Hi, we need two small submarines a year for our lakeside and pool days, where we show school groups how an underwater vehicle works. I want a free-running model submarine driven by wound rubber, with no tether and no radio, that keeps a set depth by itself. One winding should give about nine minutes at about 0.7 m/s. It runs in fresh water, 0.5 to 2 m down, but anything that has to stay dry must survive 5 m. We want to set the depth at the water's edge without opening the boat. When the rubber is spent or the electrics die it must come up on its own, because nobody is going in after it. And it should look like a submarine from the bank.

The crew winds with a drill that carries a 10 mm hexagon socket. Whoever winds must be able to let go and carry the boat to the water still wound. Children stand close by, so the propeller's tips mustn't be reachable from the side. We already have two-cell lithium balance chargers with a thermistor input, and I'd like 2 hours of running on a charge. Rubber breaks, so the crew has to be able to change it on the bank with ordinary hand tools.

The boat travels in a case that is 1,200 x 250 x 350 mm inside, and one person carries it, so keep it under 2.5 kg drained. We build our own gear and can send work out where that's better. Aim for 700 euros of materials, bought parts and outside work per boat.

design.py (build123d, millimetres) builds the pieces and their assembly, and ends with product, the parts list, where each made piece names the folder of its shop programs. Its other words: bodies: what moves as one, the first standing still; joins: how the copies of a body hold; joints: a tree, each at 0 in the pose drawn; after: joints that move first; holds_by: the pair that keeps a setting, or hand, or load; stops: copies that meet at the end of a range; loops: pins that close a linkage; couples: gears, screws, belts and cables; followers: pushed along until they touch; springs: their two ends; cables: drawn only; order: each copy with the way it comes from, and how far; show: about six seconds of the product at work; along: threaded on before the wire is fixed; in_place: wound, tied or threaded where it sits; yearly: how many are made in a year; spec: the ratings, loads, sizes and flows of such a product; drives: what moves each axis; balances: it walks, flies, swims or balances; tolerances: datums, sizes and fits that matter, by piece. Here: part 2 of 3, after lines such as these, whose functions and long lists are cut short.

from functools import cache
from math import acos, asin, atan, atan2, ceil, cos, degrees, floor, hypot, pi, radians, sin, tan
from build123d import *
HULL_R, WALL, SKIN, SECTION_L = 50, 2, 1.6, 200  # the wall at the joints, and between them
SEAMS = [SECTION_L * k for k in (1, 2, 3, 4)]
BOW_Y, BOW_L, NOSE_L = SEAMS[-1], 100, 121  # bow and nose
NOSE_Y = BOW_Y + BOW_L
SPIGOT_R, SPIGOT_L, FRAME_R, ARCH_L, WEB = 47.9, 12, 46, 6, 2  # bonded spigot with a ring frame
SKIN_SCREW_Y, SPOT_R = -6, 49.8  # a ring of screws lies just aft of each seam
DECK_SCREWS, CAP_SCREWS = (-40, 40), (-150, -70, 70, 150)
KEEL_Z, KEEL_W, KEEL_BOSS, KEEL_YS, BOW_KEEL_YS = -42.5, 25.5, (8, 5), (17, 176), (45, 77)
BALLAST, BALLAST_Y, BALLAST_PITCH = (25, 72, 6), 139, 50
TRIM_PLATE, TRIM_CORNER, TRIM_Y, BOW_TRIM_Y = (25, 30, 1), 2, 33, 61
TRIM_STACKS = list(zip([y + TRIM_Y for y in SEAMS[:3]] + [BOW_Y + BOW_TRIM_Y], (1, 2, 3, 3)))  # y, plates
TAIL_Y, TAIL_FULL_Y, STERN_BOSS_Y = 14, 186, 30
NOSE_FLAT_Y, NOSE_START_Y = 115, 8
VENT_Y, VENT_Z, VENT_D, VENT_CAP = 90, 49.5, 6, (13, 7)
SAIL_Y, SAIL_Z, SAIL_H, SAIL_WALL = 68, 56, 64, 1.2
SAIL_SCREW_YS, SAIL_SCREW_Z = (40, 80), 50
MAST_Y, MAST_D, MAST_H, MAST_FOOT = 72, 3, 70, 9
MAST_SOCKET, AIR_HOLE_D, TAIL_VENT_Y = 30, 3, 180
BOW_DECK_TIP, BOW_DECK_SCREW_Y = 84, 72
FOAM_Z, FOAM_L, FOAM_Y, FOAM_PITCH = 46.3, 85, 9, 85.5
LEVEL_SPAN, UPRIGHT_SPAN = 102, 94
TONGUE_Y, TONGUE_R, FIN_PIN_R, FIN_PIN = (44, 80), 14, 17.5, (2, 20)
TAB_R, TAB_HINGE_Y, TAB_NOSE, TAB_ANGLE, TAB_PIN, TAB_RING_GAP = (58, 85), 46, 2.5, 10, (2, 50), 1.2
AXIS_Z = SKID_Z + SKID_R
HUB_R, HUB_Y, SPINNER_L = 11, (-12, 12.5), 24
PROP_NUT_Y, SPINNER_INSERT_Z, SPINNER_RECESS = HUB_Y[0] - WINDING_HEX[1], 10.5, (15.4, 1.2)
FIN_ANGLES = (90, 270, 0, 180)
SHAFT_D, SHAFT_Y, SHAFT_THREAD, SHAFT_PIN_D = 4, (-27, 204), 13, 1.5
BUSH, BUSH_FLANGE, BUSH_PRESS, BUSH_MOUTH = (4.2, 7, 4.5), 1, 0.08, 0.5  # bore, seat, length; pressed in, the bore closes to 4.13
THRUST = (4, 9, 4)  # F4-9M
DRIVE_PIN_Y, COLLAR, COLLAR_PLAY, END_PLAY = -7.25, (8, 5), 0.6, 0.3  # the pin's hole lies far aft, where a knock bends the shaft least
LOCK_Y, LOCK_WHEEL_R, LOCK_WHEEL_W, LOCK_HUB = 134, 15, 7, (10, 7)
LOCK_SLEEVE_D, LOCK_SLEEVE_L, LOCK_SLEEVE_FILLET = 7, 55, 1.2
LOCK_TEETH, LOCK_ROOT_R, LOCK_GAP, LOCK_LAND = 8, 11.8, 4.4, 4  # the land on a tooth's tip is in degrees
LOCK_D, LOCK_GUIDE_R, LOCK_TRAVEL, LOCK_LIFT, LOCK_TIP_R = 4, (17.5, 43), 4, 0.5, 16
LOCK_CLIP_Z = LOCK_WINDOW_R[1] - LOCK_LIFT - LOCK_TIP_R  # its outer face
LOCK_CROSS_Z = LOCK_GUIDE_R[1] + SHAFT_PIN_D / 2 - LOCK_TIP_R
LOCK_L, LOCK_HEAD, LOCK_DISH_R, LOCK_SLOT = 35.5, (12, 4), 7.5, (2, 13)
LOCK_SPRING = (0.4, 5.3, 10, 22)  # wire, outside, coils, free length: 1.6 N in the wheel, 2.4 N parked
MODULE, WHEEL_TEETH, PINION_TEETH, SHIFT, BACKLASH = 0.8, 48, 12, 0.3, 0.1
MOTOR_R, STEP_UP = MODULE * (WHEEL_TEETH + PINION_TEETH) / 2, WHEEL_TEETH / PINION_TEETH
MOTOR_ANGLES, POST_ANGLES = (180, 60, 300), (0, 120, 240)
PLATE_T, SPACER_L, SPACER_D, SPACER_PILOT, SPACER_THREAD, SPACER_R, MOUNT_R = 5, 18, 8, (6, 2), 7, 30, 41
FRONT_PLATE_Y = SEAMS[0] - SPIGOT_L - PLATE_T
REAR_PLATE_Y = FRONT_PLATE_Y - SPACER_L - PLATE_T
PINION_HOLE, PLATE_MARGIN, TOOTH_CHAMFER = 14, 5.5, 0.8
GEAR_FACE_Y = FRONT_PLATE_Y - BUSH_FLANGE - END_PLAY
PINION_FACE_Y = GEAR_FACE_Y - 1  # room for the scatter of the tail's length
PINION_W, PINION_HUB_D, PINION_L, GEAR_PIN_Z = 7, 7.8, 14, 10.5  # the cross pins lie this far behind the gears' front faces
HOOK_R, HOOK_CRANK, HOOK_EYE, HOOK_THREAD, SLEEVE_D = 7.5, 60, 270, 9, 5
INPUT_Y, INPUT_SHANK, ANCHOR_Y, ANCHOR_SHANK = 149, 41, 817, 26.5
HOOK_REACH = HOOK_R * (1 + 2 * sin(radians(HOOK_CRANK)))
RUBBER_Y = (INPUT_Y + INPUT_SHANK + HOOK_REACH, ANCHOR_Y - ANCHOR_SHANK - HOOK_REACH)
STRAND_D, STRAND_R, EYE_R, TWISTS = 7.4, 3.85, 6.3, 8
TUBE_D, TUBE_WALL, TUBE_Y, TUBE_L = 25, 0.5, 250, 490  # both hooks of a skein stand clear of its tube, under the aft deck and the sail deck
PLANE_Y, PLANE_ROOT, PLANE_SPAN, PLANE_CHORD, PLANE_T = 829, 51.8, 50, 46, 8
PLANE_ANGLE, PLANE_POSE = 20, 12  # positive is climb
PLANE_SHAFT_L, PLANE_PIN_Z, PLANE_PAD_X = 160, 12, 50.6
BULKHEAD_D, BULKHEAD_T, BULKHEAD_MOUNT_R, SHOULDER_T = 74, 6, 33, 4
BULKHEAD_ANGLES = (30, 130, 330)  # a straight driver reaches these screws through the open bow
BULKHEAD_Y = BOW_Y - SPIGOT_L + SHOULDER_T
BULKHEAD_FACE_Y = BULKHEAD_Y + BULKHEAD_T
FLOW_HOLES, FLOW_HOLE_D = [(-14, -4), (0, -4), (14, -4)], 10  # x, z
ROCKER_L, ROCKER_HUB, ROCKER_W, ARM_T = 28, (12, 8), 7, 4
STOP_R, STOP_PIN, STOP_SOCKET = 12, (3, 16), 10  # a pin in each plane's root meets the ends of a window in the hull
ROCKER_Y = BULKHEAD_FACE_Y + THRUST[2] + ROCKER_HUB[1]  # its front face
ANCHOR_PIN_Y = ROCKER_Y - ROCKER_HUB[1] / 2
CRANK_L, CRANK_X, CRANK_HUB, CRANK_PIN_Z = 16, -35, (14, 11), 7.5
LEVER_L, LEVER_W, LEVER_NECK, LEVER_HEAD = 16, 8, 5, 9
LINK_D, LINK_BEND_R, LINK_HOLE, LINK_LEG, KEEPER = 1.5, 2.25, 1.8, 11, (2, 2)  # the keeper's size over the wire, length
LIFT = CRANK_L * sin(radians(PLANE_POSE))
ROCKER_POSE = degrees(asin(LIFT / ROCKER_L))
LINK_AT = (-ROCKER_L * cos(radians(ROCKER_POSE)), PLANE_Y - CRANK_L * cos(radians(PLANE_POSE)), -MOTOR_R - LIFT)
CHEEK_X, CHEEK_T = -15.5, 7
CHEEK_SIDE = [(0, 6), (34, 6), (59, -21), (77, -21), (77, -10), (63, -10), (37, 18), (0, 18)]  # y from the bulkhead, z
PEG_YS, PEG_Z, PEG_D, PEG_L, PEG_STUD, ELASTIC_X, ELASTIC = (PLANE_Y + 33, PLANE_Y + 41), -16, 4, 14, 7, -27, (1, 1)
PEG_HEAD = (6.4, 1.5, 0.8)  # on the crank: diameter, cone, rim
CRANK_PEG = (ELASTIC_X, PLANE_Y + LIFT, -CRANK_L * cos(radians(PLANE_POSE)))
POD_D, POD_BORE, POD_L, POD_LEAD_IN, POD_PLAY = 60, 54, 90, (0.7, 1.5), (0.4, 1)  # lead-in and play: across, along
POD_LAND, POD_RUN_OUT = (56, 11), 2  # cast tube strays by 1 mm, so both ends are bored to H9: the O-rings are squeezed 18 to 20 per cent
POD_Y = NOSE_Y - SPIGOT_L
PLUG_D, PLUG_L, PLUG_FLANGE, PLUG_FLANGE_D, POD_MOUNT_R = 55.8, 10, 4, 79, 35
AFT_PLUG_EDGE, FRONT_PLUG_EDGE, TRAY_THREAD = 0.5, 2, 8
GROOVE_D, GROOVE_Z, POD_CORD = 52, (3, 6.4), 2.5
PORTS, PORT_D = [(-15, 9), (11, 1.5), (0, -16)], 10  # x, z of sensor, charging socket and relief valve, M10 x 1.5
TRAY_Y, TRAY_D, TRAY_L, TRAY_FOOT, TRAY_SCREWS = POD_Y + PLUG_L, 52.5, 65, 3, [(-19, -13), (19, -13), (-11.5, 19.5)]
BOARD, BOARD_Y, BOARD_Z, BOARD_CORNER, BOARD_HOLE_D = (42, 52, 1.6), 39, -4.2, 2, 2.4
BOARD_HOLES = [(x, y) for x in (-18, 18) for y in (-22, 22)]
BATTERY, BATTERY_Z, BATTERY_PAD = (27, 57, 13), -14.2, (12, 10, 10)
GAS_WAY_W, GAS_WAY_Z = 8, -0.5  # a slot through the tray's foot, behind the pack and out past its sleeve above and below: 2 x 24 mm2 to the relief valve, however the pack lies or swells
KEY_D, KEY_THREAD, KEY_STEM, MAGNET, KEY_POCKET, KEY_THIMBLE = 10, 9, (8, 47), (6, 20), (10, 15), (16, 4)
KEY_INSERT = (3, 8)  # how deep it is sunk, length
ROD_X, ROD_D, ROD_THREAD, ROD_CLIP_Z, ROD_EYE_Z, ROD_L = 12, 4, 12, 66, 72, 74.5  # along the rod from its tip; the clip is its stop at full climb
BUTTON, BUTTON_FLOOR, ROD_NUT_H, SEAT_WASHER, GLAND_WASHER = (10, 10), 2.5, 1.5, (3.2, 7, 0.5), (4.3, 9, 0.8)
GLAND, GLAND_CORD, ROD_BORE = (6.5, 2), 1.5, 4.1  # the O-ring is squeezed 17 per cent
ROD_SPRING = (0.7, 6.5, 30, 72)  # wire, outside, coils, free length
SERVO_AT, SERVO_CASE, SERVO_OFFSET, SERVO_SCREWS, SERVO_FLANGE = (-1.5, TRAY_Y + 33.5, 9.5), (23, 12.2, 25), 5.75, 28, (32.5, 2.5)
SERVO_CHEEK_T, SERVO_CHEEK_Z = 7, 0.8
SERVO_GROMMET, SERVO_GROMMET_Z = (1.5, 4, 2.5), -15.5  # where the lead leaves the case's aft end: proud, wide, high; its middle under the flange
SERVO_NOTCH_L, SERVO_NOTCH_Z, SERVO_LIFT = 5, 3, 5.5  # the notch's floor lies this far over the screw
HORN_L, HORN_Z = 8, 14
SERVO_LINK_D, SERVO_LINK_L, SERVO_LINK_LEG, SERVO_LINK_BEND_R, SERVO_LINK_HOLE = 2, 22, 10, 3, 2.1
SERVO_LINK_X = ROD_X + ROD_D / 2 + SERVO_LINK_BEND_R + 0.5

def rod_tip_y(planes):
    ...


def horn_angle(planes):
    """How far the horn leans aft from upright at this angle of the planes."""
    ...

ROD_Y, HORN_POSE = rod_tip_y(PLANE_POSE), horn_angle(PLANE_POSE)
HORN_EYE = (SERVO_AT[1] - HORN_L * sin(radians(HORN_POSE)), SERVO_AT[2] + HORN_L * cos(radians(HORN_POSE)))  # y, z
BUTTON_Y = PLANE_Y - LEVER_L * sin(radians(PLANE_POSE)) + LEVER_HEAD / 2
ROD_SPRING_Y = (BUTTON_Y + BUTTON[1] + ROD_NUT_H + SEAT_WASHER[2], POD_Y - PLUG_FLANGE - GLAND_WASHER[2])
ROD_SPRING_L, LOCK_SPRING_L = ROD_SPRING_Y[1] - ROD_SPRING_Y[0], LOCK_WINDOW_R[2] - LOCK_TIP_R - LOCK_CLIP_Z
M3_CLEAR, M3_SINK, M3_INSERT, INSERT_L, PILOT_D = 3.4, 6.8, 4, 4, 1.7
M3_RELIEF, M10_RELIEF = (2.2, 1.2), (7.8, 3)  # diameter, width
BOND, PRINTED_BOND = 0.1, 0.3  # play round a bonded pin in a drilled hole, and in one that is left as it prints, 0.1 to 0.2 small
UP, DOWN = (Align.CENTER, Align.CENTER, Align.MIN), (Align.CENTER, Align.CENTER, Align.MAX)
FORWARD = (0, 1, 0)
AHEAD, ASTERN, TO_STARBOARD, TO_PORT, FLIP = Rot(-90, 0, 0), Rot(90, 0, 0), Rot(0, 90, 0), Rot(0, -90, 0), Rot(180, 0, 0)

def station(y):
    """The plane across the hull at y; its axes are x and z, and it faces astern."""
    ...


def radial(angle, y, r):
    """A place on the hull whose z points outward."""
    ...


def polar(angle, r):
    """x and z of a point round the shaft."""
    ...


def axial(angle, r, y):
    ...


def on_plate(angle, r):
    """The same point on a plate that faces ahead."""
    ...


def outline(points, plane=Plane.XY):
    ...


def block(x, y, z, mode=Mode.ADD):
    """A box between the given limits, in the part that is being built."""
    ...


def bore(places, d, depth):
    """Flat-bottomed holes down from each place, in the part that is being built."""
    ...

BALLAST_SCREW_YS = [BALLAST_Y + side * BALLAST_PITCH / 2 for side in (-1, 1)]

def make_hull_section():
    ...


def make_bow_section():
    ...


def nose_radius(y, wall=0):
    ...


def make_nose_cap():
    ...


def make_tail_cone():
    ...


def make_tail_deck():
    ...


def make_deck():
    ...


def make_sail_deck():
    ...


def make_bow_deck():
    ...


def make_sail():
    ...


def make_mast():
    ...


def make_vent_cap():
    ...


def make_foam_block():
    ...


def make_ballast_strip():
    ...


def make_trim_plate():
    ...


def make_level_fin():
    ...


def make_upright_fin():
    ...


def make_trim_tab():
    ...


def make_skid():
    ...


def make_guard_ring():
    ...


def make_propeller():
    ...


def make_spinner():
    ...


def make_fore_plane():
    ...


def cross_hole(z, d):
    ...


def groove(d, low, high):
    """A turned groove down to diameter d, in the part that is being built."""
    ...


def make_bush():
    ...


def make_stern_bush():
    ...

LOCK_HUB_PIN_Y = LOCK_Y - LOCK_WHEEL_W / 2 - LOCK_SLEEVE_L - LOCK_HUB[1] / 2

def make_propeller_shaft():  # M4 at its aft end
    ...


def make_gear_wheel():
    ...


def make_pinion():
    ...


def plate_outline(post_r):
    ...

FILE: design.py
def gear_plate(post_r, centre_d):
    """The face toward the gears is at z = 0, the plate lies below it."""
    with BuildPart() as plate:
        extrude(plate_outline(post_r), amount=PLATE_T, dir=(0, 0, -1))
        bore([Pos()], centre_d, PLATE_T)
        bore([on_plate(a, MOTOR_R) for a in MOTOR_ANGLES], BUSH[1], PLATE_T)
        bore([on_plate(a, SPACER_R) for a in POST_ANGLES], *SPACER_PILOT)
        bore([on_plate(a, r) for a in POST_ANGLES for r in {SPACER_R, post_r}], M3_CLEAR, PLATE_T)
    return plate.part


def make_rear_plate():
    return gear_plate(SPACER_R, PINION_HOLE)


def make_front_plate():
    return gear_plate(MOUNT_R, BUSH[1])


PILOT_FIT = (SPACER_PILOT[0] - 0.04, SPACER_PILOT[1] - 0.2)


def make_spacer():  # M3 at both ends
    with BuildPart() as spacer:
        Cylinder(SPACER_D / 2, SPACER_L)
        Cylinder(PILOT_FIT[0] / 2, SPACER_L + 2 * PILOT_FIT[1])
        chamfer([spacer.edges().filter_by(GeomType.CIRCLE).sort_by(Axis.Z)[k] for k in (0, -1)], 0.3)
        Hole(1.25)
        bore([end * Pos(0, 0, SPACER_L / 2 + PILOT_FIT[1]) for end in (Pos(), FLIP)], 3, SPACER_THREAD)
    return spacer.part


def hook_path(shank):
    """The shank, the crank and the eye, whose centre lies on the shank's axis."""
    with BuildLine(Plane.XZ) as path:
        Line((0, 0), (0, shank))
        JernArc((0, shank), (0, 1), HOOK_R, -HOOK_CRANK)
        CenterArc((0, shank + HOOK_REACH - HOOK_R), HOOK_R, -HOOK_CRANK, HOOK_EYE)
    return path.wire()


def hook(shank, pin_z):  # M4 at its tail
    with BuildPart() as part:
        with BuildSketch():
            Circle(SHAFT_D / 2)
        sweep(path=hook_path(shank))
        chamfer(part.edges().sort_by(Axis.Z)[0], 0.3)
        cross_hole(pin_z, SHAFT_PIN_D)
    return part.part


INPUT_PIN_Z, ANCHOR_PIN_Z = GEAR_FACE_Y - GEAR_PIN_Z - INPUT_Y, ANCHOR_Y - ANCHOR_PIN_Y


def make_input_hook():
    return hook(INPUT_SHANK, INPUT_PIN_Z)


def make_front_hook():
    return hook(ANCHOR_SHANK, ANCHOR_PIN_Z)


def make_hook_sleeve():
    with BuildPart() as sleeve:
        with BuildSketch(Plane.XY):
            with Locations((HOOK_R, 0)):
                Circle(SLEEVE_D / 2)
                Circle(SHAFT_D / 2, mode=Mode.SUBTRACT)
        revolve(axis=Axis((0, 0, 0), (0, -1, 0)), revolution_arc=180)
    return sleeve.part


def make_rubber_motor():
    length, neck = RUBBER_Y[1] - RUBBER_Y[0], 14
    strand = lambda y, z: Face(Wire.make_circle(STRAND_D / 2, Plane((0, y, z), x_dir=(0, y, 0), z_dir=(0, 0, 1))))
    pitch = (length - 2 * neck) / TWISTS
    with BuildPart() as rubber:
        for side in (1, -1):
            turn = Solid.extrude_linear_with_rotation(strand(side * STRAND_R, neck), (0, 0, neck), (0, 0, pitch), 360)
            with Locations(*[(0, 0, k * pitch) for k in range(TWISTS)]):
                add(turn, clean=False)
            loft([strand(side * EYE_R, 0), strand(side * STRAND_R, neck)], clean=False)
            loft([strand(side * STRAND_R, length - neck), strand(side * EYE_R, length)], clean=False)
        revolve(strand(-EYE_R, 0), Axis.X, 180, clean=False)
        revolve(strand(EYE_R, length), Axis((0, 0, length), (1, 0, 0)), 180, clean=False)
    return rubber.part


def make_guide_tube():
    with BuildPart() as tube:
        Cylinder(TUBE_D / 2, TUBE_L, align=UP)
        Hole(TUBE_D / 2 - TUBE_WALL)
    return tube.part


def make_lock_wheel():
    """A ratchet wheel: running ahead, a tooth's square flank meets the pin; winding, its ramp lifts the pin."""
    half = LOCK_GAP / 2
    ramp_end = polar(degrees(asin(half / LOCK_WHEEL_R)) - 360 / LOCK_TEETH + LOCK_LAND, LOCK_WHEEL_R)
    gap = outline([(half, LOCK_WHEEL_R + 3), (ramp_end[0], LOCK_WHEEL_R + 3), ramp_end, (-half, LOCK_ROOT_R), (half, LOCK_ROOT_R)])
    with BuildPart() as wheel:
        with BuildSketch():
            Circle(LOCK_WHEEL_R)
            with PolarLocations(0, LOCK_TEETH):
                add(gap, mode=Mode.SUBTRACT)
        extrude(amount=LOCK_WHEEL_W / 2, both=True)
        with Locations((0, 0, -LOCK_WHEEL_W / 2)):
            Cylinder(LOCK_SLEEVE_D / 2, LOCK_SLEEVE_L, align=DOWN)
        with Locations((0, 0, -LOCK_WHEEL_W / 2 - LOCK_SLEEVE_L)):
            Cylinder(LOCK_HUB[0] / 2, LOCK_HUB[1], align=DOWN)
        fillet(wheel.edges().filter_by(GeomType.CIRCLE).group_by(SortBy.RADIUS)[0], LOCK_SLEEVE_FILLET)
        Hole(SHAFT_D / 2 + 0.05)
        cross_hole(LOCK_HUB_PIN_Y - LOCK_Y, SHAFT_PIN_D)
    return wheel.part


CLIP_GROOVE, CLIP_T = (3.2, 0.65), 0.6  # DIN 6799 3.2


def make_lock_pin():
    with BuildPart() as pin:
        Cylinder(LOCK_D / 2, LOCK_L, align=UP)
        chamfer(pin.edges().sort_by(Axis.Z)[0], 0.5)
        with Locations((0, 0, LOCK_L)):
            Cylinder(LOCK_HEAD[0] / 2, LOCK_HEAD[1], align=UP)
        chamfer(pin.edges().sort_by(Axis.Z)[-1], 0.5)
        groove(CLIP_GROOVE[0], LOCK_CLIP_Z - CLIP_GROOVE[1], LOCK_CLIP_Z)
        cross_hole(LOCK_CROSS_Z, SHAFT_PIN_D)
    return pin.part


def coil_spring(size, length):
    wire, outside, *_ = size
    return ring(outside - 2 * wire, outside, 0, length)


def make_lock_spring():
    return coil_spring(LOCK_SPRING, LOCK_SPRING_L)


# ---------------------------------------------------------------- plane linkage

BAR_SCREW = (0, polar(MOTOR_ANGLES[1], MOTOR_R)[1])
BULKHEAD_HOLES = {
    BUSH[1]: [on_plate(MOTOR_ANGLES[0], MOTOR_R)],
    SHAFT_D + 0.1: [on_plate(a, MOTOR_R) for a in MOTOR_ANGLES[1:]],
    M3_CLEAR: [(BAR_SCREW[0], -BAR_SCREW[1])] + [on_plate(a, BULKHEAD_MOUNT_R) for a in BULKHEAD_ANGLES],
    FLOW_HOLE_D: [(x, -z) for x, z in FLOW_HOLES],
}


def make_bulkhead():
    with BuildPart() as bulkhead:
        Cylinder(BULKHEAD_D / 2, BULKHEAD_T, align=DOWN)
        for d, places in BULKHEAD_HOLES.items():
            bore(places, d, BULKHEAD_T)
    return bulkhead.part


def make_rocker():
    with BuildPart() as rocker:
        with BuildSketch():
            with Locations((-ROCKER_L / 2, 0)):
                SlotCenterToCenter(ROCKER_L, ROCKER_W)
        extrude(amount=ARM_T)
        Cylinder(ROCKER_HUB[0] / 2, ROCKER_HUB[1], align=UP)
        Hole(SHAFT_D / 2 + 0.05)
        with Locations((-ROCKER_L, 0)):
            Hole(LINK_HOLE / 2)
        with Locations(Pos(0, 0, ROCKER_HUB[1] / 2) * AHEAD):
            Cylinder(SHAFT_PIN_D / 2, ROCKER_HUB[0], mode=Mode.SUBTRACT)
    return rocker.part


def make_crank():
    """Two arms: aft (-y) for the link, down (+x) for the elastic."""
    peg_z = ELASTIC_X - CRANK_X + ELASTIC[0] / 2 + 0.5
    with BuildPart() as crank:
        with BuildSketch():
            with Locations((0, -CRANK_L / 2)):
                SlotCenterToCenter(CRANK_L, ROCKER_W, rotation=90)
            with Locations((CRANK_L / 2, 0)):
                SlotCenterToCenter(CRANK_L, ROCKER_W)
        extrude(amount=ARM_T)
        Cylinder(CRANK_HUB[0] / 2, CRANK_HUB[1], align=UP)
        with Locations((CRANK_L, 0, 0)):
            Cylinder(PEG_D / 2, peg_z, align=UP)
        with Locations((CRANK_L, 0, peg_z)):
            Cone(PEG_D / 2, PEG_HEAD[0] / 2, PEG_HEAD[1], align=UP)
        with Locations((CRANK_L, 0, peg_z + PEG_HEAD[1])):
            Cylinder(PEG_HEAD[0] / 2, PEG_HEAD[2], align=UP)
        Hole(SHAFT_D / 2 + 0.05)
        with Locations((0, -CRANK_L)):
            Hole(LINK_HOLE / 2)
        with Locations(Pos(0, 0, CRANK_PIN_Z) * AHEAD):
            Cylinder(SHAFT_PIN_D / 2, CRANK_HUB[0], mode=Mode.SUBTRACT)
    return crank.part


def make_lever():
    """The pushrod bears on its round head, which points up (-x). Its jaws drop over the shaft and take the cross pin."""
    with BuildPart() as lever:
        with BuildSketch():
            Circle(CRANK_HUB[0] / 2)
            Rectangle(LEVER_L, LEVER_NECK, align=(Align.MAX, Align.CENTER))
            with Locations((-LEVER_L, 0)):
                Circle(LEVER_HEAD / 2)
            with Locations((CRANK_HUB[0] / 2, 0)):
                SlotCenterToCenter(CRANK_HUB[0], SHAFT_D + 0.2, mode=Mode.SUBTRACT)
        extrude(amount=LEVER_W / 2, both=True)
        with Locations(AHEAD):
            Cylinder(SHAFT_PIN_D / 2, CRANK_HUB[0], mode=Mode.SUBTRACT)
    return lever.part


def make_link():
    with BuildPart() as link:
        with BuildLine() as path:
            FilletPolyline((0, -LINK_LEG, 0), (0, 0, 0), (0, 0, MOTOR_R), (-LINK_LEG, 0, MOTOR_R), radius=LINK_BEND_R)
        with BuildSketch(station(-LINK_LEG)):
            Circle(LINK_D / 2)
        sweep(path=path.wire())
    return link.part


PLANE_PIN_XS, CRANK_PIN_XS = [side * (PLANE_ROOT + PLANE_PIN_Z) for side in (1, -1)], [CRANK_X + CRANK_PIN_Z, ROD_X]


def make_plane_shaft():
    with BuildPart() as shaft:
        with Locations(TO_STARBOARD):
            Cylinder(SHAFT_D / 2, PLANE_SHAFT_L)
        chamfer(shaft.edges().filter_by(GeomType.CIRCLE), 0.3)
        with Locations(*[Pos(x, 0, 0) for x in PLANE_PIN_XS], *[Pos(x, 0, 0) * AHEAD for x in CRANK_PIN_XS]):
            Cylinder(SHAFT_PIN_D / 2, 2 * SHAFT_D, mode=Mode.SUBTRACT)
    return shaft.part


def make_hook_bar():
    """A bar that keeps the two upper hooks from turning, and a cheek for the elastic's peg. y = 0 is the bulkhead's face."""
    thick, hooks = ROCKER_Y - BULKHEAD_FACE_Y, [polar(a, MOTOR_R) for a in MOTOR_ANGLES[1:]]
    local = lambda y: y - BULKHEAD_FACE_Y
    with BuildPart() as bar:
        with BuildSketch(station(0)):
            with Locations(BAR_SCREW):
                SlotCenterToCenter(2 * hooks[0][0], ROCKER_HUB[0])
        extrude(amount=thick, dir=FORWARD)
        extrude(outline(CHEEK_SIDE, Plane.YZ.offset(CHEEK_X)), amount=CHEEK_T, dir=(1, 0, 0))
        bore([Pos(CHEEK_X, local(y), PEG_Z) * TO_PORT for y in PEG_YS], M3_INSERT, CHEEK_T)
        bore([Pos(hx, 0, hz) * ASTERN for hx, hz in hooks], SHAFT_D + 0.1, thick)
        bore([Pos(hx, local(ANCHOR_PIN_Y), hz + 7) for hx, hz in hooks], SHAFT_PIN_D, 14)
        bore([Pos(BAR_SCREW[0], 0, BAR_SCREW[1]) * ASTERN], M3_INSERT, 6)
    return bar.part


PEG_GROOVE = [CHEEK_X - ELASTIC_X + side * (ELASTIC[0] / 2 + 0.5) for side in (-1, 1)]
PEG_BODY_D = 6


def make_elastic_peg():  # M3 stud
    with BuildPart() as peg:
        Cylinder(PEG_BODY_D / 2, PEG_L, align=UP)
        Cylinder(1.5, PEG_STUD, align=DOWN)
        chamfer([peg.edges().sort_by(Axis.Z)[k] for k in (0, -1)], 0.4)
        groove(PEG_D, *PEG_GROOVE)
        groove(M3_RELIEF[0], -M3_RELIEF[1], 0)
    return peg.part


ELASTIC_RUN = Vector(ELASTIC_X, PEG_YS[0], PEG_Z) - Vector(CRANK_PEG)


def make_return_elastic():
    """Free, it spans 22 between the pegs. It pulls 0.4 N at full climb and 1 N at full dive: as much as 0.012 and 0.029 N m of the rubber."""
    with BuildPart() as elastic:
        with BuildSketch():
            with Locations((ELASTIC_RUN.length / 2, 0)):
                SlotCenterToCenter(ELASTIC_RUN.length, PEG_D + 2 * ELASTIC[1])
                SlotCenterToCenter(ELASTIC_RUN.length, PEG_D, mode=Mode.SUBTRACT)
        extrude(amount=ELASTIC[0] / 2, both=True)
    return elastic.part


def make_servo_case():  # micro servo: z = 0 is the flange's underside on the output's axis
    length, width, high = SERVO_CASE
    with BuildPart() as case:
        with Locations((length / 2 - SERVO_OFFSET, 0, 0)):
            with Locations((0, 0, 6.5)):
                Box(length, width, high, align=DOWN)
            Box(SERVO_FLANGE[0], width, SERVO_FLANGE[1], align=UP)
            with GridLocations(SERVO_SCREWS, 1, 2, 1):
                Hole(1.15)
        Cylinder(5.6, 9.5, align=UP)
        with Locations((-SERVO_OFFSET, 0, SERVO_GROMMET_Z)):
            Box(*SERVO_GROMMET, align=(Align.MAX, Align.CENTER, Align.CENTER))
        bore([Pos(0, 0, 9.5)], 4.9, 5)
    return case.part


def make_servo_output():  # the spline with the horn that is sold with it
    with BuildPart() as output:
        with BuildSketch(Plane.XY.offset(HORN_Z)):
            with Locations((HORN_L / 2, 0)):
                SlotCenterToCenter(HORN_L, 5)
        extrude(amount=-2)
        with Locations((0, 0, HORN_Z)):
            Cylinder(3.75, 4, align=DOWN)
            Cylinder(2.4, HORN_Z - 4.5, align=DOWN)
            Cylinder(1.9, 1.2, align=UP)
        bore([Pos(HORN_L, 0, HORN_Z)], SERVO_LINK_HOLE, 2)
    return output.part


def make_servo_link():
    with BuildPart() as link:
        with BuildLine() as path:
            FilletPolyline((-SERVO_LINK_LEG, 0, 0), (0, 0, 0), (0, SERVO_LINK_L, 0), (-SERVO_LINK_LEG, SERVO_LINK_L, 0), radius=SERVO_LINK_BEND_R)
        with BuildSketch(Plane.YZ.offset(-SERVO_LINK_LEG)):
            Circle(SERVO_LINK_D / 2)
        sweep(path=path.wire())
    return link.part


ROD_LEAD_IN = 1.5


def make_pushrod():  # M3 at its tip, under the size of the O-ring that passes over it
    with BuildPart() as rod:
        revolve(outline([(0, 0), (1.1, 0), (1.5, 0.4), (1.5, ROD_THREAD), (ROD_D / 2, ROD_THREAD + ROD_LEAD_IN), (ROD_D / 2, ROD_L - 0.3), (ROD_D / 2 - 0.3, ROD_L), (0, ROD_L)], Plane.XZ), Axis.Z)
        groove(CLIP_GROOVE[0], ROD_CLIP_Z, ROD_CLIP_Z + CLIP_GROOVE[1])
        cross_hole(ROD_EYE_Z, SERVO_LINK_HOLE)
    return rod.part


BUTTON_THREAD = BUTTON[1] - BUTTON_FLOOR - 1


def make_pushrod_button():  # M3; it is screwed in or out until it meets the lever at full climb, and locked by the nut
    with BuildPart() as button:
        Cylinder(BUTTON[0] / 2, BUTTON[1], align=UP)
        chamfer(button.edges().filter_by(GeomType.CIRCLE), 0.3)
        bore([Pos(0, 0, BUTTON[1])], 3, BUTTON_THREAD)
        bore([Pos(0, 0, BUTTON[1])], 2.5, BUTTON[1] - BUTTON_FLOOR)
    return button.part


def make_pushrod_spring():
    return coil_spring(ROD_SPRING, ROD_SPRING_L)


# ---------------------------------------------------------------- control pod

def plug_profile(flange_d, edge):
    """Radius and z of a pod plug: the tube's end seats at z = 0."""
    r, root = PLUG_D / 2, GROOVE_D / 2
    return [(0, -PLUG_FLANGE), (flange_d / 2 - edge, -PLUG_FLANGE), (flange_d / 2, edge - PLUG_FLANGE), (flange_d / 2, 0), (r, 0), (r, GROOVE_Z[0]), (root, GROOVE_Z[0]),
            (root, GROOVE_Z[1]), (r, GROOVE_Z[1]), (r, PLUG_L - 1.5), (r - 0.7, PLUG_L), (0, PLUG_L)]


def make_aft_plug():
    with BuildPart() as plug:
        revolve(outline(plug_profile(PLUG_FLANGE_D, AFT_PLUG_EDGE), Plane.XZ), Axis.Z)
        bore([Pos(*on_plate(a, POD_MOUNT_R), 0) for a in POST_ANGLES], M3_CLEAR, PLUG_FLANGE)
        bore([Pos(x, -z, PLUG_L) for x, z in PORTS], PORT_D, PLUG_L + PLUG_FLANGE)
        bore([Pos(x, -z, PLUG_L) for x, z in TRAY_SCREWS], 3, TRAY_THREAD)
        bore([Pos(x, -z, PLUG_L) for x, z in TRAY_SCREWS], 2.5, TRAY_THREAD + 2)
        bore([Pos(ROD_X, -LEVER_L, PLUG_L)], ROD_BORE, PLUG_L + PLUG_FLANGE)
        bore([Pos(ROD_X, -LEVER_L, -PLUG_FLANGE) * FLIP], *GLAND)
    return plug.part


def make_front_plug():
    with BuildPart() as plug:
        revolve(outline(plug_profile(POD_D, FRONT_PLUG_EDGE), Plane.XZ), Axis.Z)
        with Locations((0, 0, PLUG_L)):  # brings the key's magnet close to the reed
            Cylinder(KEY_THIMBLE[0] / 2, KEY_THIMBLE[1], align=UP)
        bore([Pos(0, 0, -PLUG_FLANGE) * FLIP], *KEY_POCKET)
    return plug.part


def make_pod_tube():
    land, (wide, long) = POD_LAND[0] / 2, POD_LEAD_IN
    end = [(POD_D / 2, 0), (land + wide, 0), (land, long), (land, POD_LAND[1]), (POD_BORE / 2, POD_LAND[1] + POD_RUN_OUT)]
    with BuildPart() as pod:
        revolve(outline(end + [(r, POD_L - z) for r, z in end[::-1]], Plane.XZ), Axis.Z)
    return pod.part


SERVO_MIDDLE_Y = SERVO_AT[1] + SERVO_CASE[0] / 2 - SERVO_OFFSET
SERVO_SCREW_YS = [SERVO_MIDDLE_Y + side * SERVO_SCREWS / 2 for side in (-1, 1)]


def make_tray():
    """The board slides onto the rails, under the servo's cheek; the battery slides into the sleeve below, with room to swell. y = 0 is the aft plug's face."""
    (wide, _, high), (x, _, z), valve_x = BATTERY, SERVO_AT, PORTS[2][0]
    deck_z, cheek = BATTERY_Z + high / 2 + 0.6, (x - SERVO_CHEEK_T, x)
    aft, fore = [SERVO_MIDDLE_Y - TRAY_Y + side * (SERVO_CASE[0] / 2 + 0.2) for side in (-1, 1)]
    sill, lintel = z - SERVO_CASE[1] / 2 - 0.15, z + SERVO_CASE[1] / 2 + 0.15 + SERVO_LIFT
    with BuildPart() as tray:
        block((-TRAY_D / 2, TRAY_D / 2), (0, TRAY_FOOT), (-TRAY_D / 2, TRAY_D / 2))
        block((-TRAY_D / 2, TRAY_D / 2), (0, TRAY_L), (deck_z, deck_z + SKIN))
        for side in (-1, 1):
            block((side * 18.5 - 3, side * 18.5 + 3), (0, TRAY_L), (BOARD_Z - 5.5, BOARD_Z))
        with Locations((0, TRAY_FOOT, BATTERY_Z)):
            Box(wide + 3.8, 46, high + 4.4, align=(Align.CENTER, Align.MIN, Align.CENTER))
        with BuildSketch(station(TRAY_FOOT)):
            with Locations((0, BATTERY_Z)):
                RectangleRounded(wide + 0.6, high + 1.2, 2)
        extrude(amount=TRAY_L, dir=FORWARD, mode=Mode.SUBTRACT)
        block(cheek, (0, SERVO_SCREW_YS[1] + 4 - TRAY_Y), (SERVO_CHEEK_Z, TRAY_D / 2))
        extrude(outline([(x, TRAY_FOOT), (x + 8, TRAY_FOOT), (x, TRAY_FOOT + 16)], Plane.XY.offset(z)), amount=2, both=True)
        with Locations(AHEAD):
            Cylinder(TRAY_D / 2, TRAY_L, align=UP, mode=Mode.INTERSECT)
        block(cheek, (aft, fore), (sill, lintel), Mode.SUBTRACT)
        block(cheek, (aft - SERVO_NOTCH_L, aft), (z + SERVO_NOTCH_Z, lintel), Mode.SUBTRACT)
        bore([Pos(x, y - TRAY_Y, z) * TO_STARBOARD for y in SERVO_SCREW_YS], PILOT_D, SERVO_CHEEK_T)
        bore([Pos(px, 0, pz) * ASTERN for px, pz in TRAY_SCREWS], M3_CLEAR, TRAY_FOOT)
        bore([Pos(px, 0, pz) * ASTERN for px, pz in PORTS[:2]], 11, TRAY_FOOT)  # the leads pass with their plugs
        bore([Pos(ROD_X, 0, LEVER_L) * ASTERN], 9, TRAY_FOOT)
        with BuildSketch(station(0)):  # gas passes the pack to the valve
            with Locations((valve_x, GAS_WAY_Z - TRAY_D / 2)):
                RectangleRounded(GAS_WAY_W, TRAY_D, 2)
        extrude(amount=TRAY_FOOT, dir=FORWARD, mode=Mode.SUBTRACT)
        bore([Pos(bx, BOARD_Y + by, BOARD_Z) for bx, by in BOARD_HOLES], PILOT_D, 5.5)
    return tray.part


def make_depth_board():
    with BuildPart() as board:
        with BuildSketch():
            RectangleRounded(*BOARD[:2], BOARD_CORNER)
            with Locations(*BOARD_HOLES):
                Circle(BOARD_HOLE_D / 2, mode=Mode.SUBTRACT)
        extrude(amount=BOARD[2])
    return board.part


def pack(size):
    with BuildPart() as part:
        Box(*size, align=(Align.CENTER, Align.MIN, Align.CENTER))
        fillet(part.edges().filter_by(Axis.Y), 2)
    return part.part


def make_battery():
    return pack(BATTERY)


def make_battery_pad():  # as squeezed, from 14
    return pack(BATTERY_PAD)


def port_fitting(nose, hole):
    """A bulkhead fitting, M10 x 1.5, with a groove for its O-ring under the hexagon."""
    with BuildPart() as fitting:
        with BuildSketch():
            RegularPolygon(8, 6, major_radius=False, rotation=30)
        extrude(amount=6)
        Cylinder(5.5, 6 + nose, align=UP)
        revolve(outline([(5.3, 0), (7.3, 0), (7.3, 1.15), (5.3, 1.15)], Plane.XZ), Axis.Z, mode=Mode.SUBTRACT)
        Cylinder(PORT_D / 2, PLUG_L + PLUG_FLANGE, align=DOWN)
        bore([Pos(0, 0, 6 + nose)], *hole)
    return fitting.part


def make_pressure_sensor():
    return port_fitting(1.5, (3.3, 3))


def make_charging_socket():  # with its cap on
    return port_fitting(8, (2, 0.5))


def make_relief_valve():
    return port_fitting(5, (2, 2))


KEY_HEAD = (round(2 * nose_radius(NOSE_FLAT_Y)), NOSE_L - NOSE_FLAT_Y)
KEY_DOME_R, KEY_SLOT = 30, (2, 2)


def make_magnet_key():  # M10 under the head
    with BuildPart() as key:
        Cylinder(KEY_HEAD[0] / 2, KEY_HEAD[1], align=UP)
        with Locations((0, 0, KEY_HEAD[1] - KEY_DOME_R)):
            Sphere(KEY_DOME_R, mode=Mode.INTERSECT)
        Cylinder(KEY_D / 2, KEY_THREAD, align=DOWN)
        with Locations((0, 0, -KEY_THREAD)):
            Cone(KEY_STEM[0] / 2, KEY_D / 2, (KEY_D - KEY_STEM[0]) / 2, align=DOWN)
        groove(M10_RELIEF[0], -M10_RELIEF[1], 0)
        Cylinder(KEY_STEM[0] / 2, KEY_STEM[1], align=DOWN)
        bore([Pos(0, 0, -KEY_STEM[1]) * FLIP], MAGNET[0] + BOND, MAGNET[1])
        with Locations((0, 0, KEY_HEAD[1])):
            Box(40, *KEY_SLOT, align=DOWN, mode=Mode.SUBTRACT)  # for a coin
    return key.part


# ---------------------------------------------------------------- standard parts

def screw(d, length, head):
    """head: radius and z of its outline, from the shank outward and up."""
    with BuildPart() as part:
        revolve(outline([(0, -length), (0.38 * d, -length), (d / 2, 0.12 * d - length)] + head + [(0, head[-1][1])], Plane.XZ), Axis.Z)
        with BuildSketch(Plane.XY.offset(head[-1][1])):
            RegularPolygon(0.3 * d, 6, major_radius=False)
        extrude(amount=-0.35 * d, mode=Mode.SUBTRACT)
    return part.part


def make_cap_screw(length):  # ISO 4762 M3
    return screw(3, length, [(1.5, 0), (2.75, 0), (2.75, 2.7), (2.5, 3)])


def make_button_screw(length):  # ISO 7380 M3
    return screw(3, length, [(1.5, 0), (2.85, 0), (2.85, 0.25), (2.3, 1.05), (1.15, 1.65)])


def make_countersunk_screw(length):  # ISO 10642 M3
    return screw(3, length, [(1.5, -1.86), (3.36, 0)])


def make_set_screw(d, length):  # ISO 4026
    return screw(d, length, [(d / 2, 0)])


def make_tapping_screw(length):
    return screw(2.2, length, [(1.1, 0), (2.1, 0), (2.1, 1.05), (1.4, 1.8)])


def ring(inside, outside, low, high):
    with BuildPart() as part:
        revolve(outline([(inside / 2, low), (outside / 2, low), (outside / 2, high), (inside / 2, high)], Plane.XZ), Axis.Z)
    return part.part


def make_insert(d, length):
    return ring(d, d + 1, -length, 0)


def make_washer(inside, outside, thick):  # ISO 7089
    return ring(inside, outside, 0, thick)


def make_thin_nut():  # ISO 4035 M3
    with BuildPart() as nut:
        with BuildSketch():
            RegularPolygon(2.75, 6, major_radius=False)
        extrude(amount=ROD_NUT_H)
        Hole(1.5)
    return nut.part


def make_lock_nut(d, flats):  # ISO 10511
    with BuildPart() as nut:
        with BuildSketch():
            RegularPolygon(flats / 2, 6, major_radius=False)
        extrude(amount=0.8 * d)
        Cylinder(0.45 * flats, d + 1, align=UP)
        Hole(d / 2)
    return nut.part


def make_pin(d, length):  # ISO 2338; also a disc magnet
    with BuildPart() as pin:
        Cylinder(d / 2, length, align=UP)
        chamfer(pin.edges().filter_by(GeomType.CIRCLE), min(d / 10, 0.2))
    return pin.part


def make_coiled_pin(d, length):  # ISO 8750, as it sits in its hole
    with BuildPart() as pin:
        add(make_pin(d, length))
        Hole(d / 4)
    return pin.part


def make_o_ring(inside, cord):
    with BuildPart() as part:
        Torus((inside + cord) / 2, cord / 2)
    return part.part


def make_e_clip():  # DIN 6799 3.2
    with BuildPart() as clip:
        add(ring(CLIP_GROOVE[0], 7, 0, CLIP_T))
        block((0, 4), (-1.35, 1.35), (0, 1), Mode.SUBTRACT)
    return clip.part

def make_shaft_collar():  # M3 set screw
    with BuildPart() as collar:
        add(ring(SHAFT_D, COLLAR[0], 0, COLLAR[1]))
        bore([Pos(COLLAR[0] / 2, 0, COLLAR[1] / 2) * TO_STARBOARD], 3, COLLAR[0] / 2)
    return collar.part


def make_thrust_race():
    """The standing washer of a thrust ball bearing, with the ball cage."""
    d, outside, high = THRUST
    with BuildPart() as race:
        add(ring(d + 0.2, outside, 0, 1))
        add(ring(d + 1, outside - 1, 1, high - 1))
    return race.part


def make_thrust_washer():
    d, outside, high = THRUST
    return ring(d, outside - 0.2, high - 1, high)


def make_link_keeper(wire):
    return ring(wire - 0.2, wire + KEEPER[0], 0, KEEPER[1])


# ---------------------------------------------------------------- places

BOAT = Pos(0, 0, AXIS_Z)
SAIL_AT = BOAT * Pos(0, SEAMS[2] + SAIL_Y, SAIL_Z)
PLANES = BOAT * Pos(0, PLANE_Y, 0) * Rot(PLANE_POSE, 0, 0)
SERVO = BOAT * Location(Plane(SERVO_AT, x_dir=FORWARD, z_dir=(1, 0, 0)))
ROD = BOAT * Pos(ROD_X, ROD_Y, LEVER_L) * AHEAD
SERVO_LINK = BOAT * Pos(SERVO_LINK_X, ROD_Y + ROD_EYE_Z, LEVER_L) * Rot(degrees(asin((HORN_EYE[1] - LEVER_L) / SERVO_LINK_L)), 0, 0)
LOCK = BOAT * radial(180, LOCK_Y, LOCK_TIP_R)
ROCKER = BOAT * Pos(0, ROCKER_Y, -MOTOR_R) * Rot(0, -ROCKER_POSE, 0) * ASTERN
CRANK = PLANES * Pos(CRANK_X, 0, 0) * TO_STARBOARD
HOOKS_UPRIGHT = Rot(0, 0, 90)
MESH = Rot(0, 0, 180 / WHEEL_TEETH)  # a gap of each wheel faces a tooth of the pinion


def at(x, y, z):
    return BOAT * Pos(x, y, z)


def point(x, y, z):
    return [x, y, z + AXIS_Z]


def on_rod(y):
    return at(ROD_X, y, LEVER_L) * AHEAD


def motors(y, way):
    return [BOAT * axial(a, MOTOR_R, y) * way for a in MOTOR_ANGLES]


def posts(r, y, way, angles=POST_ANGLES):
    return [BOAT * axial(a, r, y) * way for a in angles]


def skin(angles, seams, r):
    return [BOAT * radial(a, y + SKIN_SCREW_Y, r) for y in seams for a in angles]


def across(place, length):
    """A pin of that length along the place's x, centred on it."""
    return place * TO_STARBOARD * Pos(0, 0, -length / 2)


FINS = [BOAT * Rot(0, a, 0) for a in FIN_ANGLES]
FIN_SPANS = (LEVEL_SPAN, LEVEL_SPAN, UPRIGHT_SPAN, UPRIGHT_SPAN)
INPUTS = motors(INPUT_Y, AHEAD * HOOKS_UPRIGHT * MESH)
ANCHORS = [ROCKER * Pos(0, 0, ROCKER_Y - ANCHOR_Y) * HOOKS_UPRIGHT] + motors(ANCHOR_Y, ASTERN * HOOKS_UPRIGHT)[1:]
FORE_PLANES = [PLANES * Pos(PLANE_ROOT, 0, 0) * TO_STARBOARD, PLANES * Pos(-PLANE_ROOT, 0, 0) * TO_PORT]
KEEL_SCREW_YS = [seam + y for seam in SEAMS[:3] for y in BALLAST_SCREW_YS]
THRUSTS = motors(REAR_PLATE_Y, ASTERN) + motors(BULKHEAD_FACE_Y, AHEAD)[:1] + [at(0, TAIL_Y - BUSH_FLANGE, 0) * ASTERN]
PORT_FACES = [at(x, POD_Y - PLUG_FLANGE, z) * ASTERN for x, z in PORTS]
INSERT_R = SPIGOT_R - 0.1

if __name__ == "__main__":
    hull_section, deck, foam_block, ballast_strip, trim_plate = make_hull_section(), make_deck(), make_foam_block(), make_ballast_strip(), make_trim_plate()
    level_fin, upright_fin, trim_tab, fore_plane = make_level_fin(), make_upright_fin(), make_trim_tab(), make_fore_plane()
    bush, spacer, gear_wheel = make_bush(), make_spacer(), make_gear_wheel()
    input_hook, front_hook, hook_sleeve, rubber_motor, guide_tube = make_input_hook(), make_front_hook(), make_hook_sleeve(), make_rubber_motor(), make_guide_tube()
    skin_screw, screw_8, screw_10, keel_screw = make_button_screw(6), make_cap_screw(8), make_cap_screw(10), make_countersunk_screw(10)
    servo_screw, board_screw = make_tapping_screw(9.5), make_tapping_screw(6.5)
    insert, lock_nut, e_clip = make_insert(3, INSERT_L), make_lock_nut(SHAFT_D, 7), make_e_clip()
    hook_pin, shaft_pin, fin_pin, tab_pin, stop_pin = make_coiled_pin(SHAFT_PIN_D, 12), make_coiled_pin(SHAFT_PIN_D, 8), make_pin(*FIN_PIN), make_pin(*TAB_PIN), make_pin(*STOP_PIN)
    thrust_race, thrust_washer, link_keeper, servo_keeper = make_thrust_race(), make_thrust_washer(), make_link_keeper(LINK_D), make_link_keeper(SERVO_LINK_D)
    tab_ring, pod_ring, port_ring = make_o_ring(2, 1.5), make_o_ring(GROOVE_D, POD_CORD), make_o_ring(11, 1.5)
    assembly = Compound(children=[
        *[at(0, y, 0) * hull_section for y in SEAMS[:3]],  # Hull section
        at(0, BOW_Y, 0) * make_bow_section(),  # Bow section-1
        at(0, NOSE_Y, 0) * make_nose_cap(),  # Nose cap-1
        BOAT * make_tail_cone(),  # Tail cone-1
        BOAT * make_tail_deck(),  # Tail deck-1
        *[at(0, y, 0) * deck for y in SEAMS[:2]],  # Deck
        at(0, SEAMS[2], 0) * make_sail_deck(),  # Sail deck-1
        at(0, BOW_Y, 0) * make_bow_deck(),  # Bow deck-1
        SAIL_AT * make_sail(),  # Sail-1
        SAIL_AT * Pos(0, MAST_Y, SAIL_H - MAST_SOCKET) * make_mast(),  # Mast-1
        at(0, SEAMS[1] + VENT_Y, VENT_Z) * make_vent_cap(),  # Vent cap-1
        *[at(0, y + FOAM_Y + k * FOAM_PITCH, 0) * foam_block for y in SEAMS[:3] for k in (0, 1)],  # Foam block
        *[at(0, y + BALLAST_Y, KEEL_Z - BALLAST[2]) * FLIP * ballast_strip for y in SEAMS[:3]],  # Ballast strip
        *[at(0, y, KEEL_Z - BALLAST[2]) * FLIP * keel_screw for y in KEEL_SCREW_YS],  # Keel screw
        *[at(0, y, KEEL_Z - k * TRIM_PLATE[2]) * FLIP * trim_plate for y, count in TRIM_STACKS for k in range(count)],  # Trim plate
        *[at(0, y, KEEL_Z - count * TRIM_PLATE[2]) * FLIP * skin_screw for y, count in TRIM_STACKS],  # Trim screw
        *[at(0, y, KEEL_Z) * FLIP * insert for y in KEEL_SCREW_YS + [y for y, _ in TRIM_STACKS]],  # Keel insert
        *[place * skin_screw for place in skin(CAP_SCREWS, (SEAMS[0], NOSE_Y), SPOT_R) + skin(DECK_SCREWS, SEAMS[:1], SPOT_R)],  # Skin screw
        *[place * skin_screw for place in skin(DECK_SCREWS, SEAMS[1:], SPOT_R) + [at(0, BOW_Y + BOW_DECK_SCREW_Y, SPOT_R)]],  # Deck screw
        *[place * insert for place in skin(CAP_SCREWS, (SEAMS[0], NOSE_Y), INSERT_R) + skin(DECK_SCREWS, SEAMS, INSERT_R) + [at(0, BOW_Y + BOW_DECK_SCREW_Y, INSERT_R)]],  # Skin insert
        *[SAIL_AT * Pos(0, y, 0) * FLIP * insert for y in SAIL_SCREW_YS],  # Sail insert
        *[SAIL_AT * Pos(0, y, SAIL_SCREW_Z - SAIL_Z) * FLIP * screw_10 for y in SAIL_SCREW_YS],  # Sail screw

        *[place * level_fin for place in FINS[:2]],  # Level fin
        *[place * upright_fin for place in FINS[2:]],  # Upright fin
        *[place * Pos(0, TONGUE_Y[1] + FIN_PIN[1] / 2, FIN_PIN_R) * ASTERN * fin_pin for place in FINS],  # Fin pin
        *[place * trim_tab for place in FINS],  # Trim tab
        *[place * Pos(0, TAB_HINGE_Y, span) * FLIP * tab_pin for place, span in zip(FINS, FIN_SPANS)],  # Tab pin
        *[place * Pos(0, TAB_HINGE_Y, TAB_R[0] - TAB_RING_GAP / 2) * tab_ring for place in FINS],  # Tab O-ring
        FINS[3] * make_skid(),  # Skid-1
        BOAT * make_guard_ring(),  # Guard ring-1

        BOAT * make_propeller(),  # Propeller-1
        at(0, SHAFT_Y[0], 0) * AHEAD * make_propeller_shaft(),  # Propeller shaft-1
        at(0, PROP_NUT_Y, 0) * ASTERN * lock_nut,  # Propeller nut-1
        at(0, HUB_Y[0], 0) * ASTERN * make_spinner(),  # Spinner-1
        at(0, HUB_Y[0] - SPINNER_INSERT_Z, 0) * AHEAD * make_insert(SHAFT_D, INSERT_L),  # Spinner insert-1
        at(0, HUB_Y[0] - SPINNER_RECESS[1] / 2, 0) * AHEAD * make_o_ring(12, 1.5),  # Spinner O-ring-1
        across(at(0, DRIVE_PIN_Y, 0), 12) * make_pin(SHAFT_PIN_D, 12),  # Drive pin-1
        at(0, STERN_BOSS_Y + COLLAR_PLAY, 0) * AHEAD * make_shaft_collar(),  # Shaft collar-1
        at(SHAFT_D / 2 + 3, STERN_BOSS_Y + COLLAR_PLAY + COLLAR[1] / 2, 0) * TO_STARBOARD * make_set_screw(3, 3),  # Collar screw-1
        at(0, LOCK_Y, 0) * AHEAD * make_lock_wheel(),  # Lock wheel-1
        at(0, PINION_FACE_Y, 0) * AHEAD * make_pinion(),  # Pinion-1
        *[across(at(0, y, 0), 8) * shaft_pin for y in (LOCK_HUB_PIN_Y, PINION_FACE_Y - GEAR_PIN_Z)],  # Shaft pin
        LOCK * make_lock_pin(),  # Lock pin-1
        LOCK * Pos(0, 0, LOCK_CLIP_Z - CLIP_T) * e_clip,  # Lock clip-1
        LOCK * Pos(0, 0, LOCK_CLIP_Z) * make_lock_spring(),  # Lock spring-1
        across(LOCK * Pos(0, 0, LOCK_CROSS_Z), 12) * hook_pin,  # Lock cross pin-1

        at(0, REAR_PLATE_Y + PLATE_T, 0) * AHEAD * make_rear_plate(),  # Rear plate-1
        at(0, FRONT_PLATE_Y, 0) * ASTERN * Rot(0, 0, 180) * make_front_plate(),  # Front plate-1
        *[place * spacer for place in posts(SPACER_R, FRONT_PLATE_Y - SPACER_L / 2, AHEAD)],  # Spacer
        *[place * screw_8 for place in posts(SPACER_R, FRONT_PLATE_Y + PLATE_T, AHEAD) + posts(SPACER_R, REAR_PLATE_Y, ASTERN)],  # Spacer screw
        *[place * screw_10 for place in posts(MOUNT_R, FRONT_PLATE_Y, ASTERN)],  # Gearbox screw
        *[place * insert for place in posts(MOUNT_R, FRONT_PLATE_Y + PLATE_T, ASTERN)],  # Gearbox insert
        *[place * bush for place in motors(FRONT_PLATE_Y, ASTERN) + motors(REAR_PLATE_Y + PLATE_T, AHEAD) + motors(BULKHEAD_Y, ASTERN)[:1]],  # Bush
        *[BOAT * radial(side * 90, PLANE_Y, PLANE_PAD_X) * bush for side in (1, -1)],  # Bush
        at(0, FRONT_PLATE_Y, 0) * ASTERN * bush,  # Bush-10
        at(0, TAIL_Y, 0) * ASTERN * make_stern_bush(),  # Stern bush-1
        *[place * input_hook for place in INPUTS],  # Input hook
        *[place * Pos(0, 0, GEAR_FACE_Y - INPUT_Y) * gear_wheel for place in INPUTS],  # Gear wheel
        *[place * front_hook for place in ANCHORS],  # Front hook
        *[across(place * Pos(0, 0, z), 12) * hook_pin for places, z in ((INPUTS, INPUT_PIN_Z), (ANCHORS, ANCHOR_PIN_Z)) for place in places],  # Hook pin
        *[place * Pos(0, 0, shank + HOOK_REACH - HOOK_R) * hook_sleeve for places, shank in ((INPUTS, INPUT_SHANK), (ANCHORS, ANCHOR_SHANK)) for place in places],  # Hook sleeve
        *[place * lock_nut for place in motors(REAR_PLATE_Y - THRUST[2], ASTERN) + motors(ROCKER_Y, AHEAD)],  # Hook nut
        *[place * thrust_race for place in THRUSTS],  # Thrust race
        *[place * thrust_washer for place in THRUSTS],  # Thrust washer
        *[place * rubber_motor for place in motors(RUBBER_Y[0], AHEAD * HOOKS_UPRIGHT)],  # Rubber motor
        *[place * guide_tube for place in motors(TUBE_Y, AHEAD)],  # Guide tube

        at(0, BULKHEAD_FACE_Y, 0) * AHEAD * make_bulkhead(),  # Bulkhead-1
        *[place * screw_10 for place in posts(BULKHEAD_MOUNT_R, BULKHEAD_FACE_Y, AHEAD, BULKHEAD_ANGLES)],  # Bulkhead screw
        *[place * insert for place in posts(BULKHEAD_MOUNT_R, BULKHEAD_Y - SHOULDER_T, ASTERN, BULKHEAD_ANGLES)],  # Bulkhead insert
        at(0, BULKHEAD_FACE_Y, 0) * make_hook_bar(),  # Hook bar-1
        at(BAR_SCREW[0], BULKHEAD_Y, BAR_SCREW[1]) * ASTERN * screw_10,  # Bar screw-1
        at(BAR_SCREW[0], BULKHEAD_FACE_Y, BAR_SCREW[1]) * ASTERN * insert,  # Bar insert-1
        ROCKER * make_rocker(),  # Rocker-1
        at(*LINK_AT) * make_link(),  # Link-1
        at(LINK_AT[0], ROCKER_Y - ARM_T - 0.7, LINK_AT[2]) * ASTERN * link_keeper,  # Link keeper-1
        at(CRANK_X - 0.7, LINK_AT[1], -LIFT) * TO_PORT * link_keeper,  # Link keeper-2
        CRANK * make_crank(),  # Crank-1
        PLANES * Pos(ROD_X, 0, 0) * TO_STARBOARD * make_lever(),  # Lever-1
        PLANES * make_plane_shaft(),  # Plane shaft-1
        *[place * fore_plane for place in FORE_PLANES],  # Fore plane
        *[place * Pos(0, -STOP_R, STOP_SOCKET) * FLIP * stop_pin for place in FORE_PLANES],  # Stop pin
        *[across(place * Pos(0, 0, PLANE_PIN_Z), PLANE_T) * shaft_pin for place in FORE_PLANES],  # Plane pin
        *[across(PLANES * Pos(x, 0, 0) * Rot(0, 0, 90), 12) * hook_pin for x in CRANK_PIN_XS],  # Crank pin
        at(CHEEK_X, PEG_YS[0], PEG_Z) * TO_PORT * make_elastic_peg(),  # Elastic peg-1
        *[at(CHEEK_X + CHEEK_T, y, PEG_Z) * TO_STARBOARD * insert for y in PEG_YS],  # Peg insert
        BOAT * Location(Plane(CRANK_PEG, x_dir=ELASTIC_RUN, z_dir=(1, 0, 0))) * make_return_elastic(),  # Return elastic-1

        at(0, POD_Y, 0) * AHEAD * make_aft_plug(),  # Aft plug-1
        at(0, POD_Y, 0) * AHEAD * make_pod_tube(),  # Pod tube-1
        at(0, POD_Y + POD_L, 0) * ASTERN * make_front_plug(),  # Front plug-1
        *[at(0, y, 0) * AHEAD * pod_ring for y in (POD_Y + sum(GROOVE_Z) / 2, POD_Y + POD_L - sum(GROOVE_Z) / 2)],  # Pod O-ring
        *[place * screw_8 for place in posts(POD_MOUNT_R, POD_Y - PLUG_FLANGE, ASTERN)],  # Pod screw
        *[at(x, TRAY_Y + TRAY_FOOT, z) * AHEAD * screw_10 for x, z in TRAY_SCREWS],  # Tray screw
        *[place * insert for place in posts(POD_MOUNT_R, POD_Y, ASTERN)],  # Pod insert
        PORT_FACES[0] * make_pressure_sensor(),  # Pressure sensor-1
        PORT_FACES[1] * make_charging_socket(),  # Charging socket-1
        PORT_FACES[2] * make_relief_valve(),  # Relief valve-1
        *[place * Pos(0, 0, 0.575) * port_ring for place in PORT_FACES],  # Port O-ring
        at(0, TRAY_Y, 0) * make_tray(),  # Tray-1
        at(0, TRAY_Y + BOARD_Y, BOARD_Z) * make_depth_board(),  # Depth board-1
        *[at(x, TRAY_Y + BOARD_Y + y, BOARD_Z + BOARD[2]) * board_screw for x, y in BOARD_HOLES],  # Board screw
        at(0, TRAY_Y + TRAY_FOOT, BATTERY_Z) * make_battery(),  # Battery-1
        at(0, TRAY_Y + TRAY_FOOT + BATTERY[1], BATTERY_Z) * make_battery_pad(),  # Battery pad-1
        SERVO * make_servo_case(),  # Servo case-1
        SERVO * Rot(0, 0, 90 + HORN_POSE) * make_servo_output(),  # Servo output-1
        *[at(SERVO_AT[0] + SERVO_FLANGE[1], y, SERVO_AT[2]) * TO_STARBOARD * servo_screw for y in SERVO_SCREW_YS],  # Servo screw
        SERVO_LINK * make_servo_link(),  # Servo link-1
        *[SERVO_LINK * Pos(0.1 - SERVO_LINK_LEG, y, 0) * TO_STARBOARD * servo_keeper for y in (0, SERVO_LINK_L)],  # Servo link keeper
        ROD * make_pushrod(),  # Pushrod-1
        ROD * Pos(0, 0, ROD_CLIP_Z) * e_clip,  # Pushrod clip-1
        on_rod(BUTTON_Y) * make_pushrod_button(),  # Pushrod button-1
        on_rod(BUTTON_Y + BUTTON[1]) * make_thin_nut(),  # Pushrod nut-1
        on_rod(BUTTON_Y + BUTTON[1] + ROD_NUT_H) * make_washer(*SEAT_WASHER),  # Seat washer-1
        on_rod(ROD_SPRING_Y[0]) * make_pushrod_spring(),  # Pushrod spring-1
        on_rod(ROD_SPRING_Y[1]) * make_washer(*GLAND_WASHER),  # Gland washer-1
        on_rod(POD_Y - PLUG_FLANGE + GLAND[1] - GLAND_CORD / 2) * make_o_ring(ROD_D, GLAND_CORD),  # Gland O-ring-1
        at(0, NOSE_Y + NOSE_FLAT_Y, 0) * AHEAD * make_magnet_key(),  # Magnet key-1
        at(0, NOSE_Y + NOSE_FLAT_Y - KEY_INSERT[0], 0) * AHEAD * make_insert(KEY_D, KEY_INSERT[1]),  # Key insert-1
        at(0, NOSE_Y + NOSE_FLAT_Y - KEY_STEM[1], 0) * AHEAD * make_pin(*MAGNET),  # Magnet-1
    ])


def some(name, *numbers):
    return [f"{name}-{n}" for n in numbers]


def every(name, count):
    return some(name, *range(1, count + 1))


def outward(angle):
    x, z = polar(angle, 1)
    return [x, 0, z]


def listed(names):
    return names if isinstance(names, list) else [names]


def put(copies, way, travel=30):
    return {"put": listed(copies), "from": list(way), "travel": travel}


def put_round(copies, angles, travel=20):
    return [put(copy, outward(a), travel) for copy, a in zip(copies, angles)]


def group(name, first, *steps):
    return {"group": name, "steps": [{"put": [first]}, *steps]}


def made(names, material, finish):
    return {name: {"folder": name.lower().replace(" ", "_"), "material": material, "finish": finish} for name in listed(names)}


def bought(names, what, finish="stainless steel", **more):
    return {name: {"bought": what, "finish": finish, **more} for name in listed(names)}


def thread(male, d, pitch, start, end):
    return {"male": male, "d": d, "pitch": pitch, "from": list(start), "to": list(end)}


ORANGE, BLACK, WHITE, STEEL, ACETAL = "#f4572e plastic", "#24272a plastic", "white plastic", "stainless steel 316", "acetal (POM)"
FORE, AFT, ABOVE, BELOW, STARBOARD, PORT = [0, 1, 0], [0, -1, 0], [0, 0, 1], [0, 0, -1], [1, 0, 0], [-1, 0, 0]
PLANE_FORE = [0, cos(radians(PLANE_POSE)), sin(radians(PLANE_POSE))]
PLANE_RANGE = DIVE, CLIMB = [-PLANE_ANGLE - PLANE_POSE, PLANE_ANGLE - PLANE_POSE]
FIN_NAMES = every("Level fin", 2) + every("Upright fin", 2)
TABS = ["starboard tab", "port tab", "upper tab", "lower tab"]
MOTORS = ["lower motor", "starboard motor", "port motor"]
SKIN_INSERTS = ["Hull section-1"] * 4 + ["Nose cap-1"] * 4 + [host for host in every("Hull section", 3) + ["Bow section-1"] for _ in DECK_SCREWS] + ["Bow section-1"]
DECKS = every("Deck", 2) + ["Sail deck-1"]
PORT_THREAD = [thread(True, PORT_D, 1.5, (0, 0, 0), (0, 0, -PLUG_L - PLUG_FLANGE))]
SERVO_NAME = "metal-gear micro servo with potentiometer, 5 V 0.8 A, 0.36 N m"
SERVO_RANGE = [horn_angle(side * PLANE_ANGLE) - HORN_POSE for side in (-1, 1)]
ROD_RANGE = [ROD_Y - rod_tip_y(side * PLANE_ANGLE) for side in (-1, 1)]
KEEL_HOSTS = [host for host in every("Hull section", 3) for _ in BALLAST_SCREW_YS] + every("Hull section", 3) + ["Bow section-1"]
PLATE_COUNT = sum(count for _, count in TRIM_STACKS)


def pin_way(place):
    return list((place * Pos(1, 0, 0)).position - place.position)
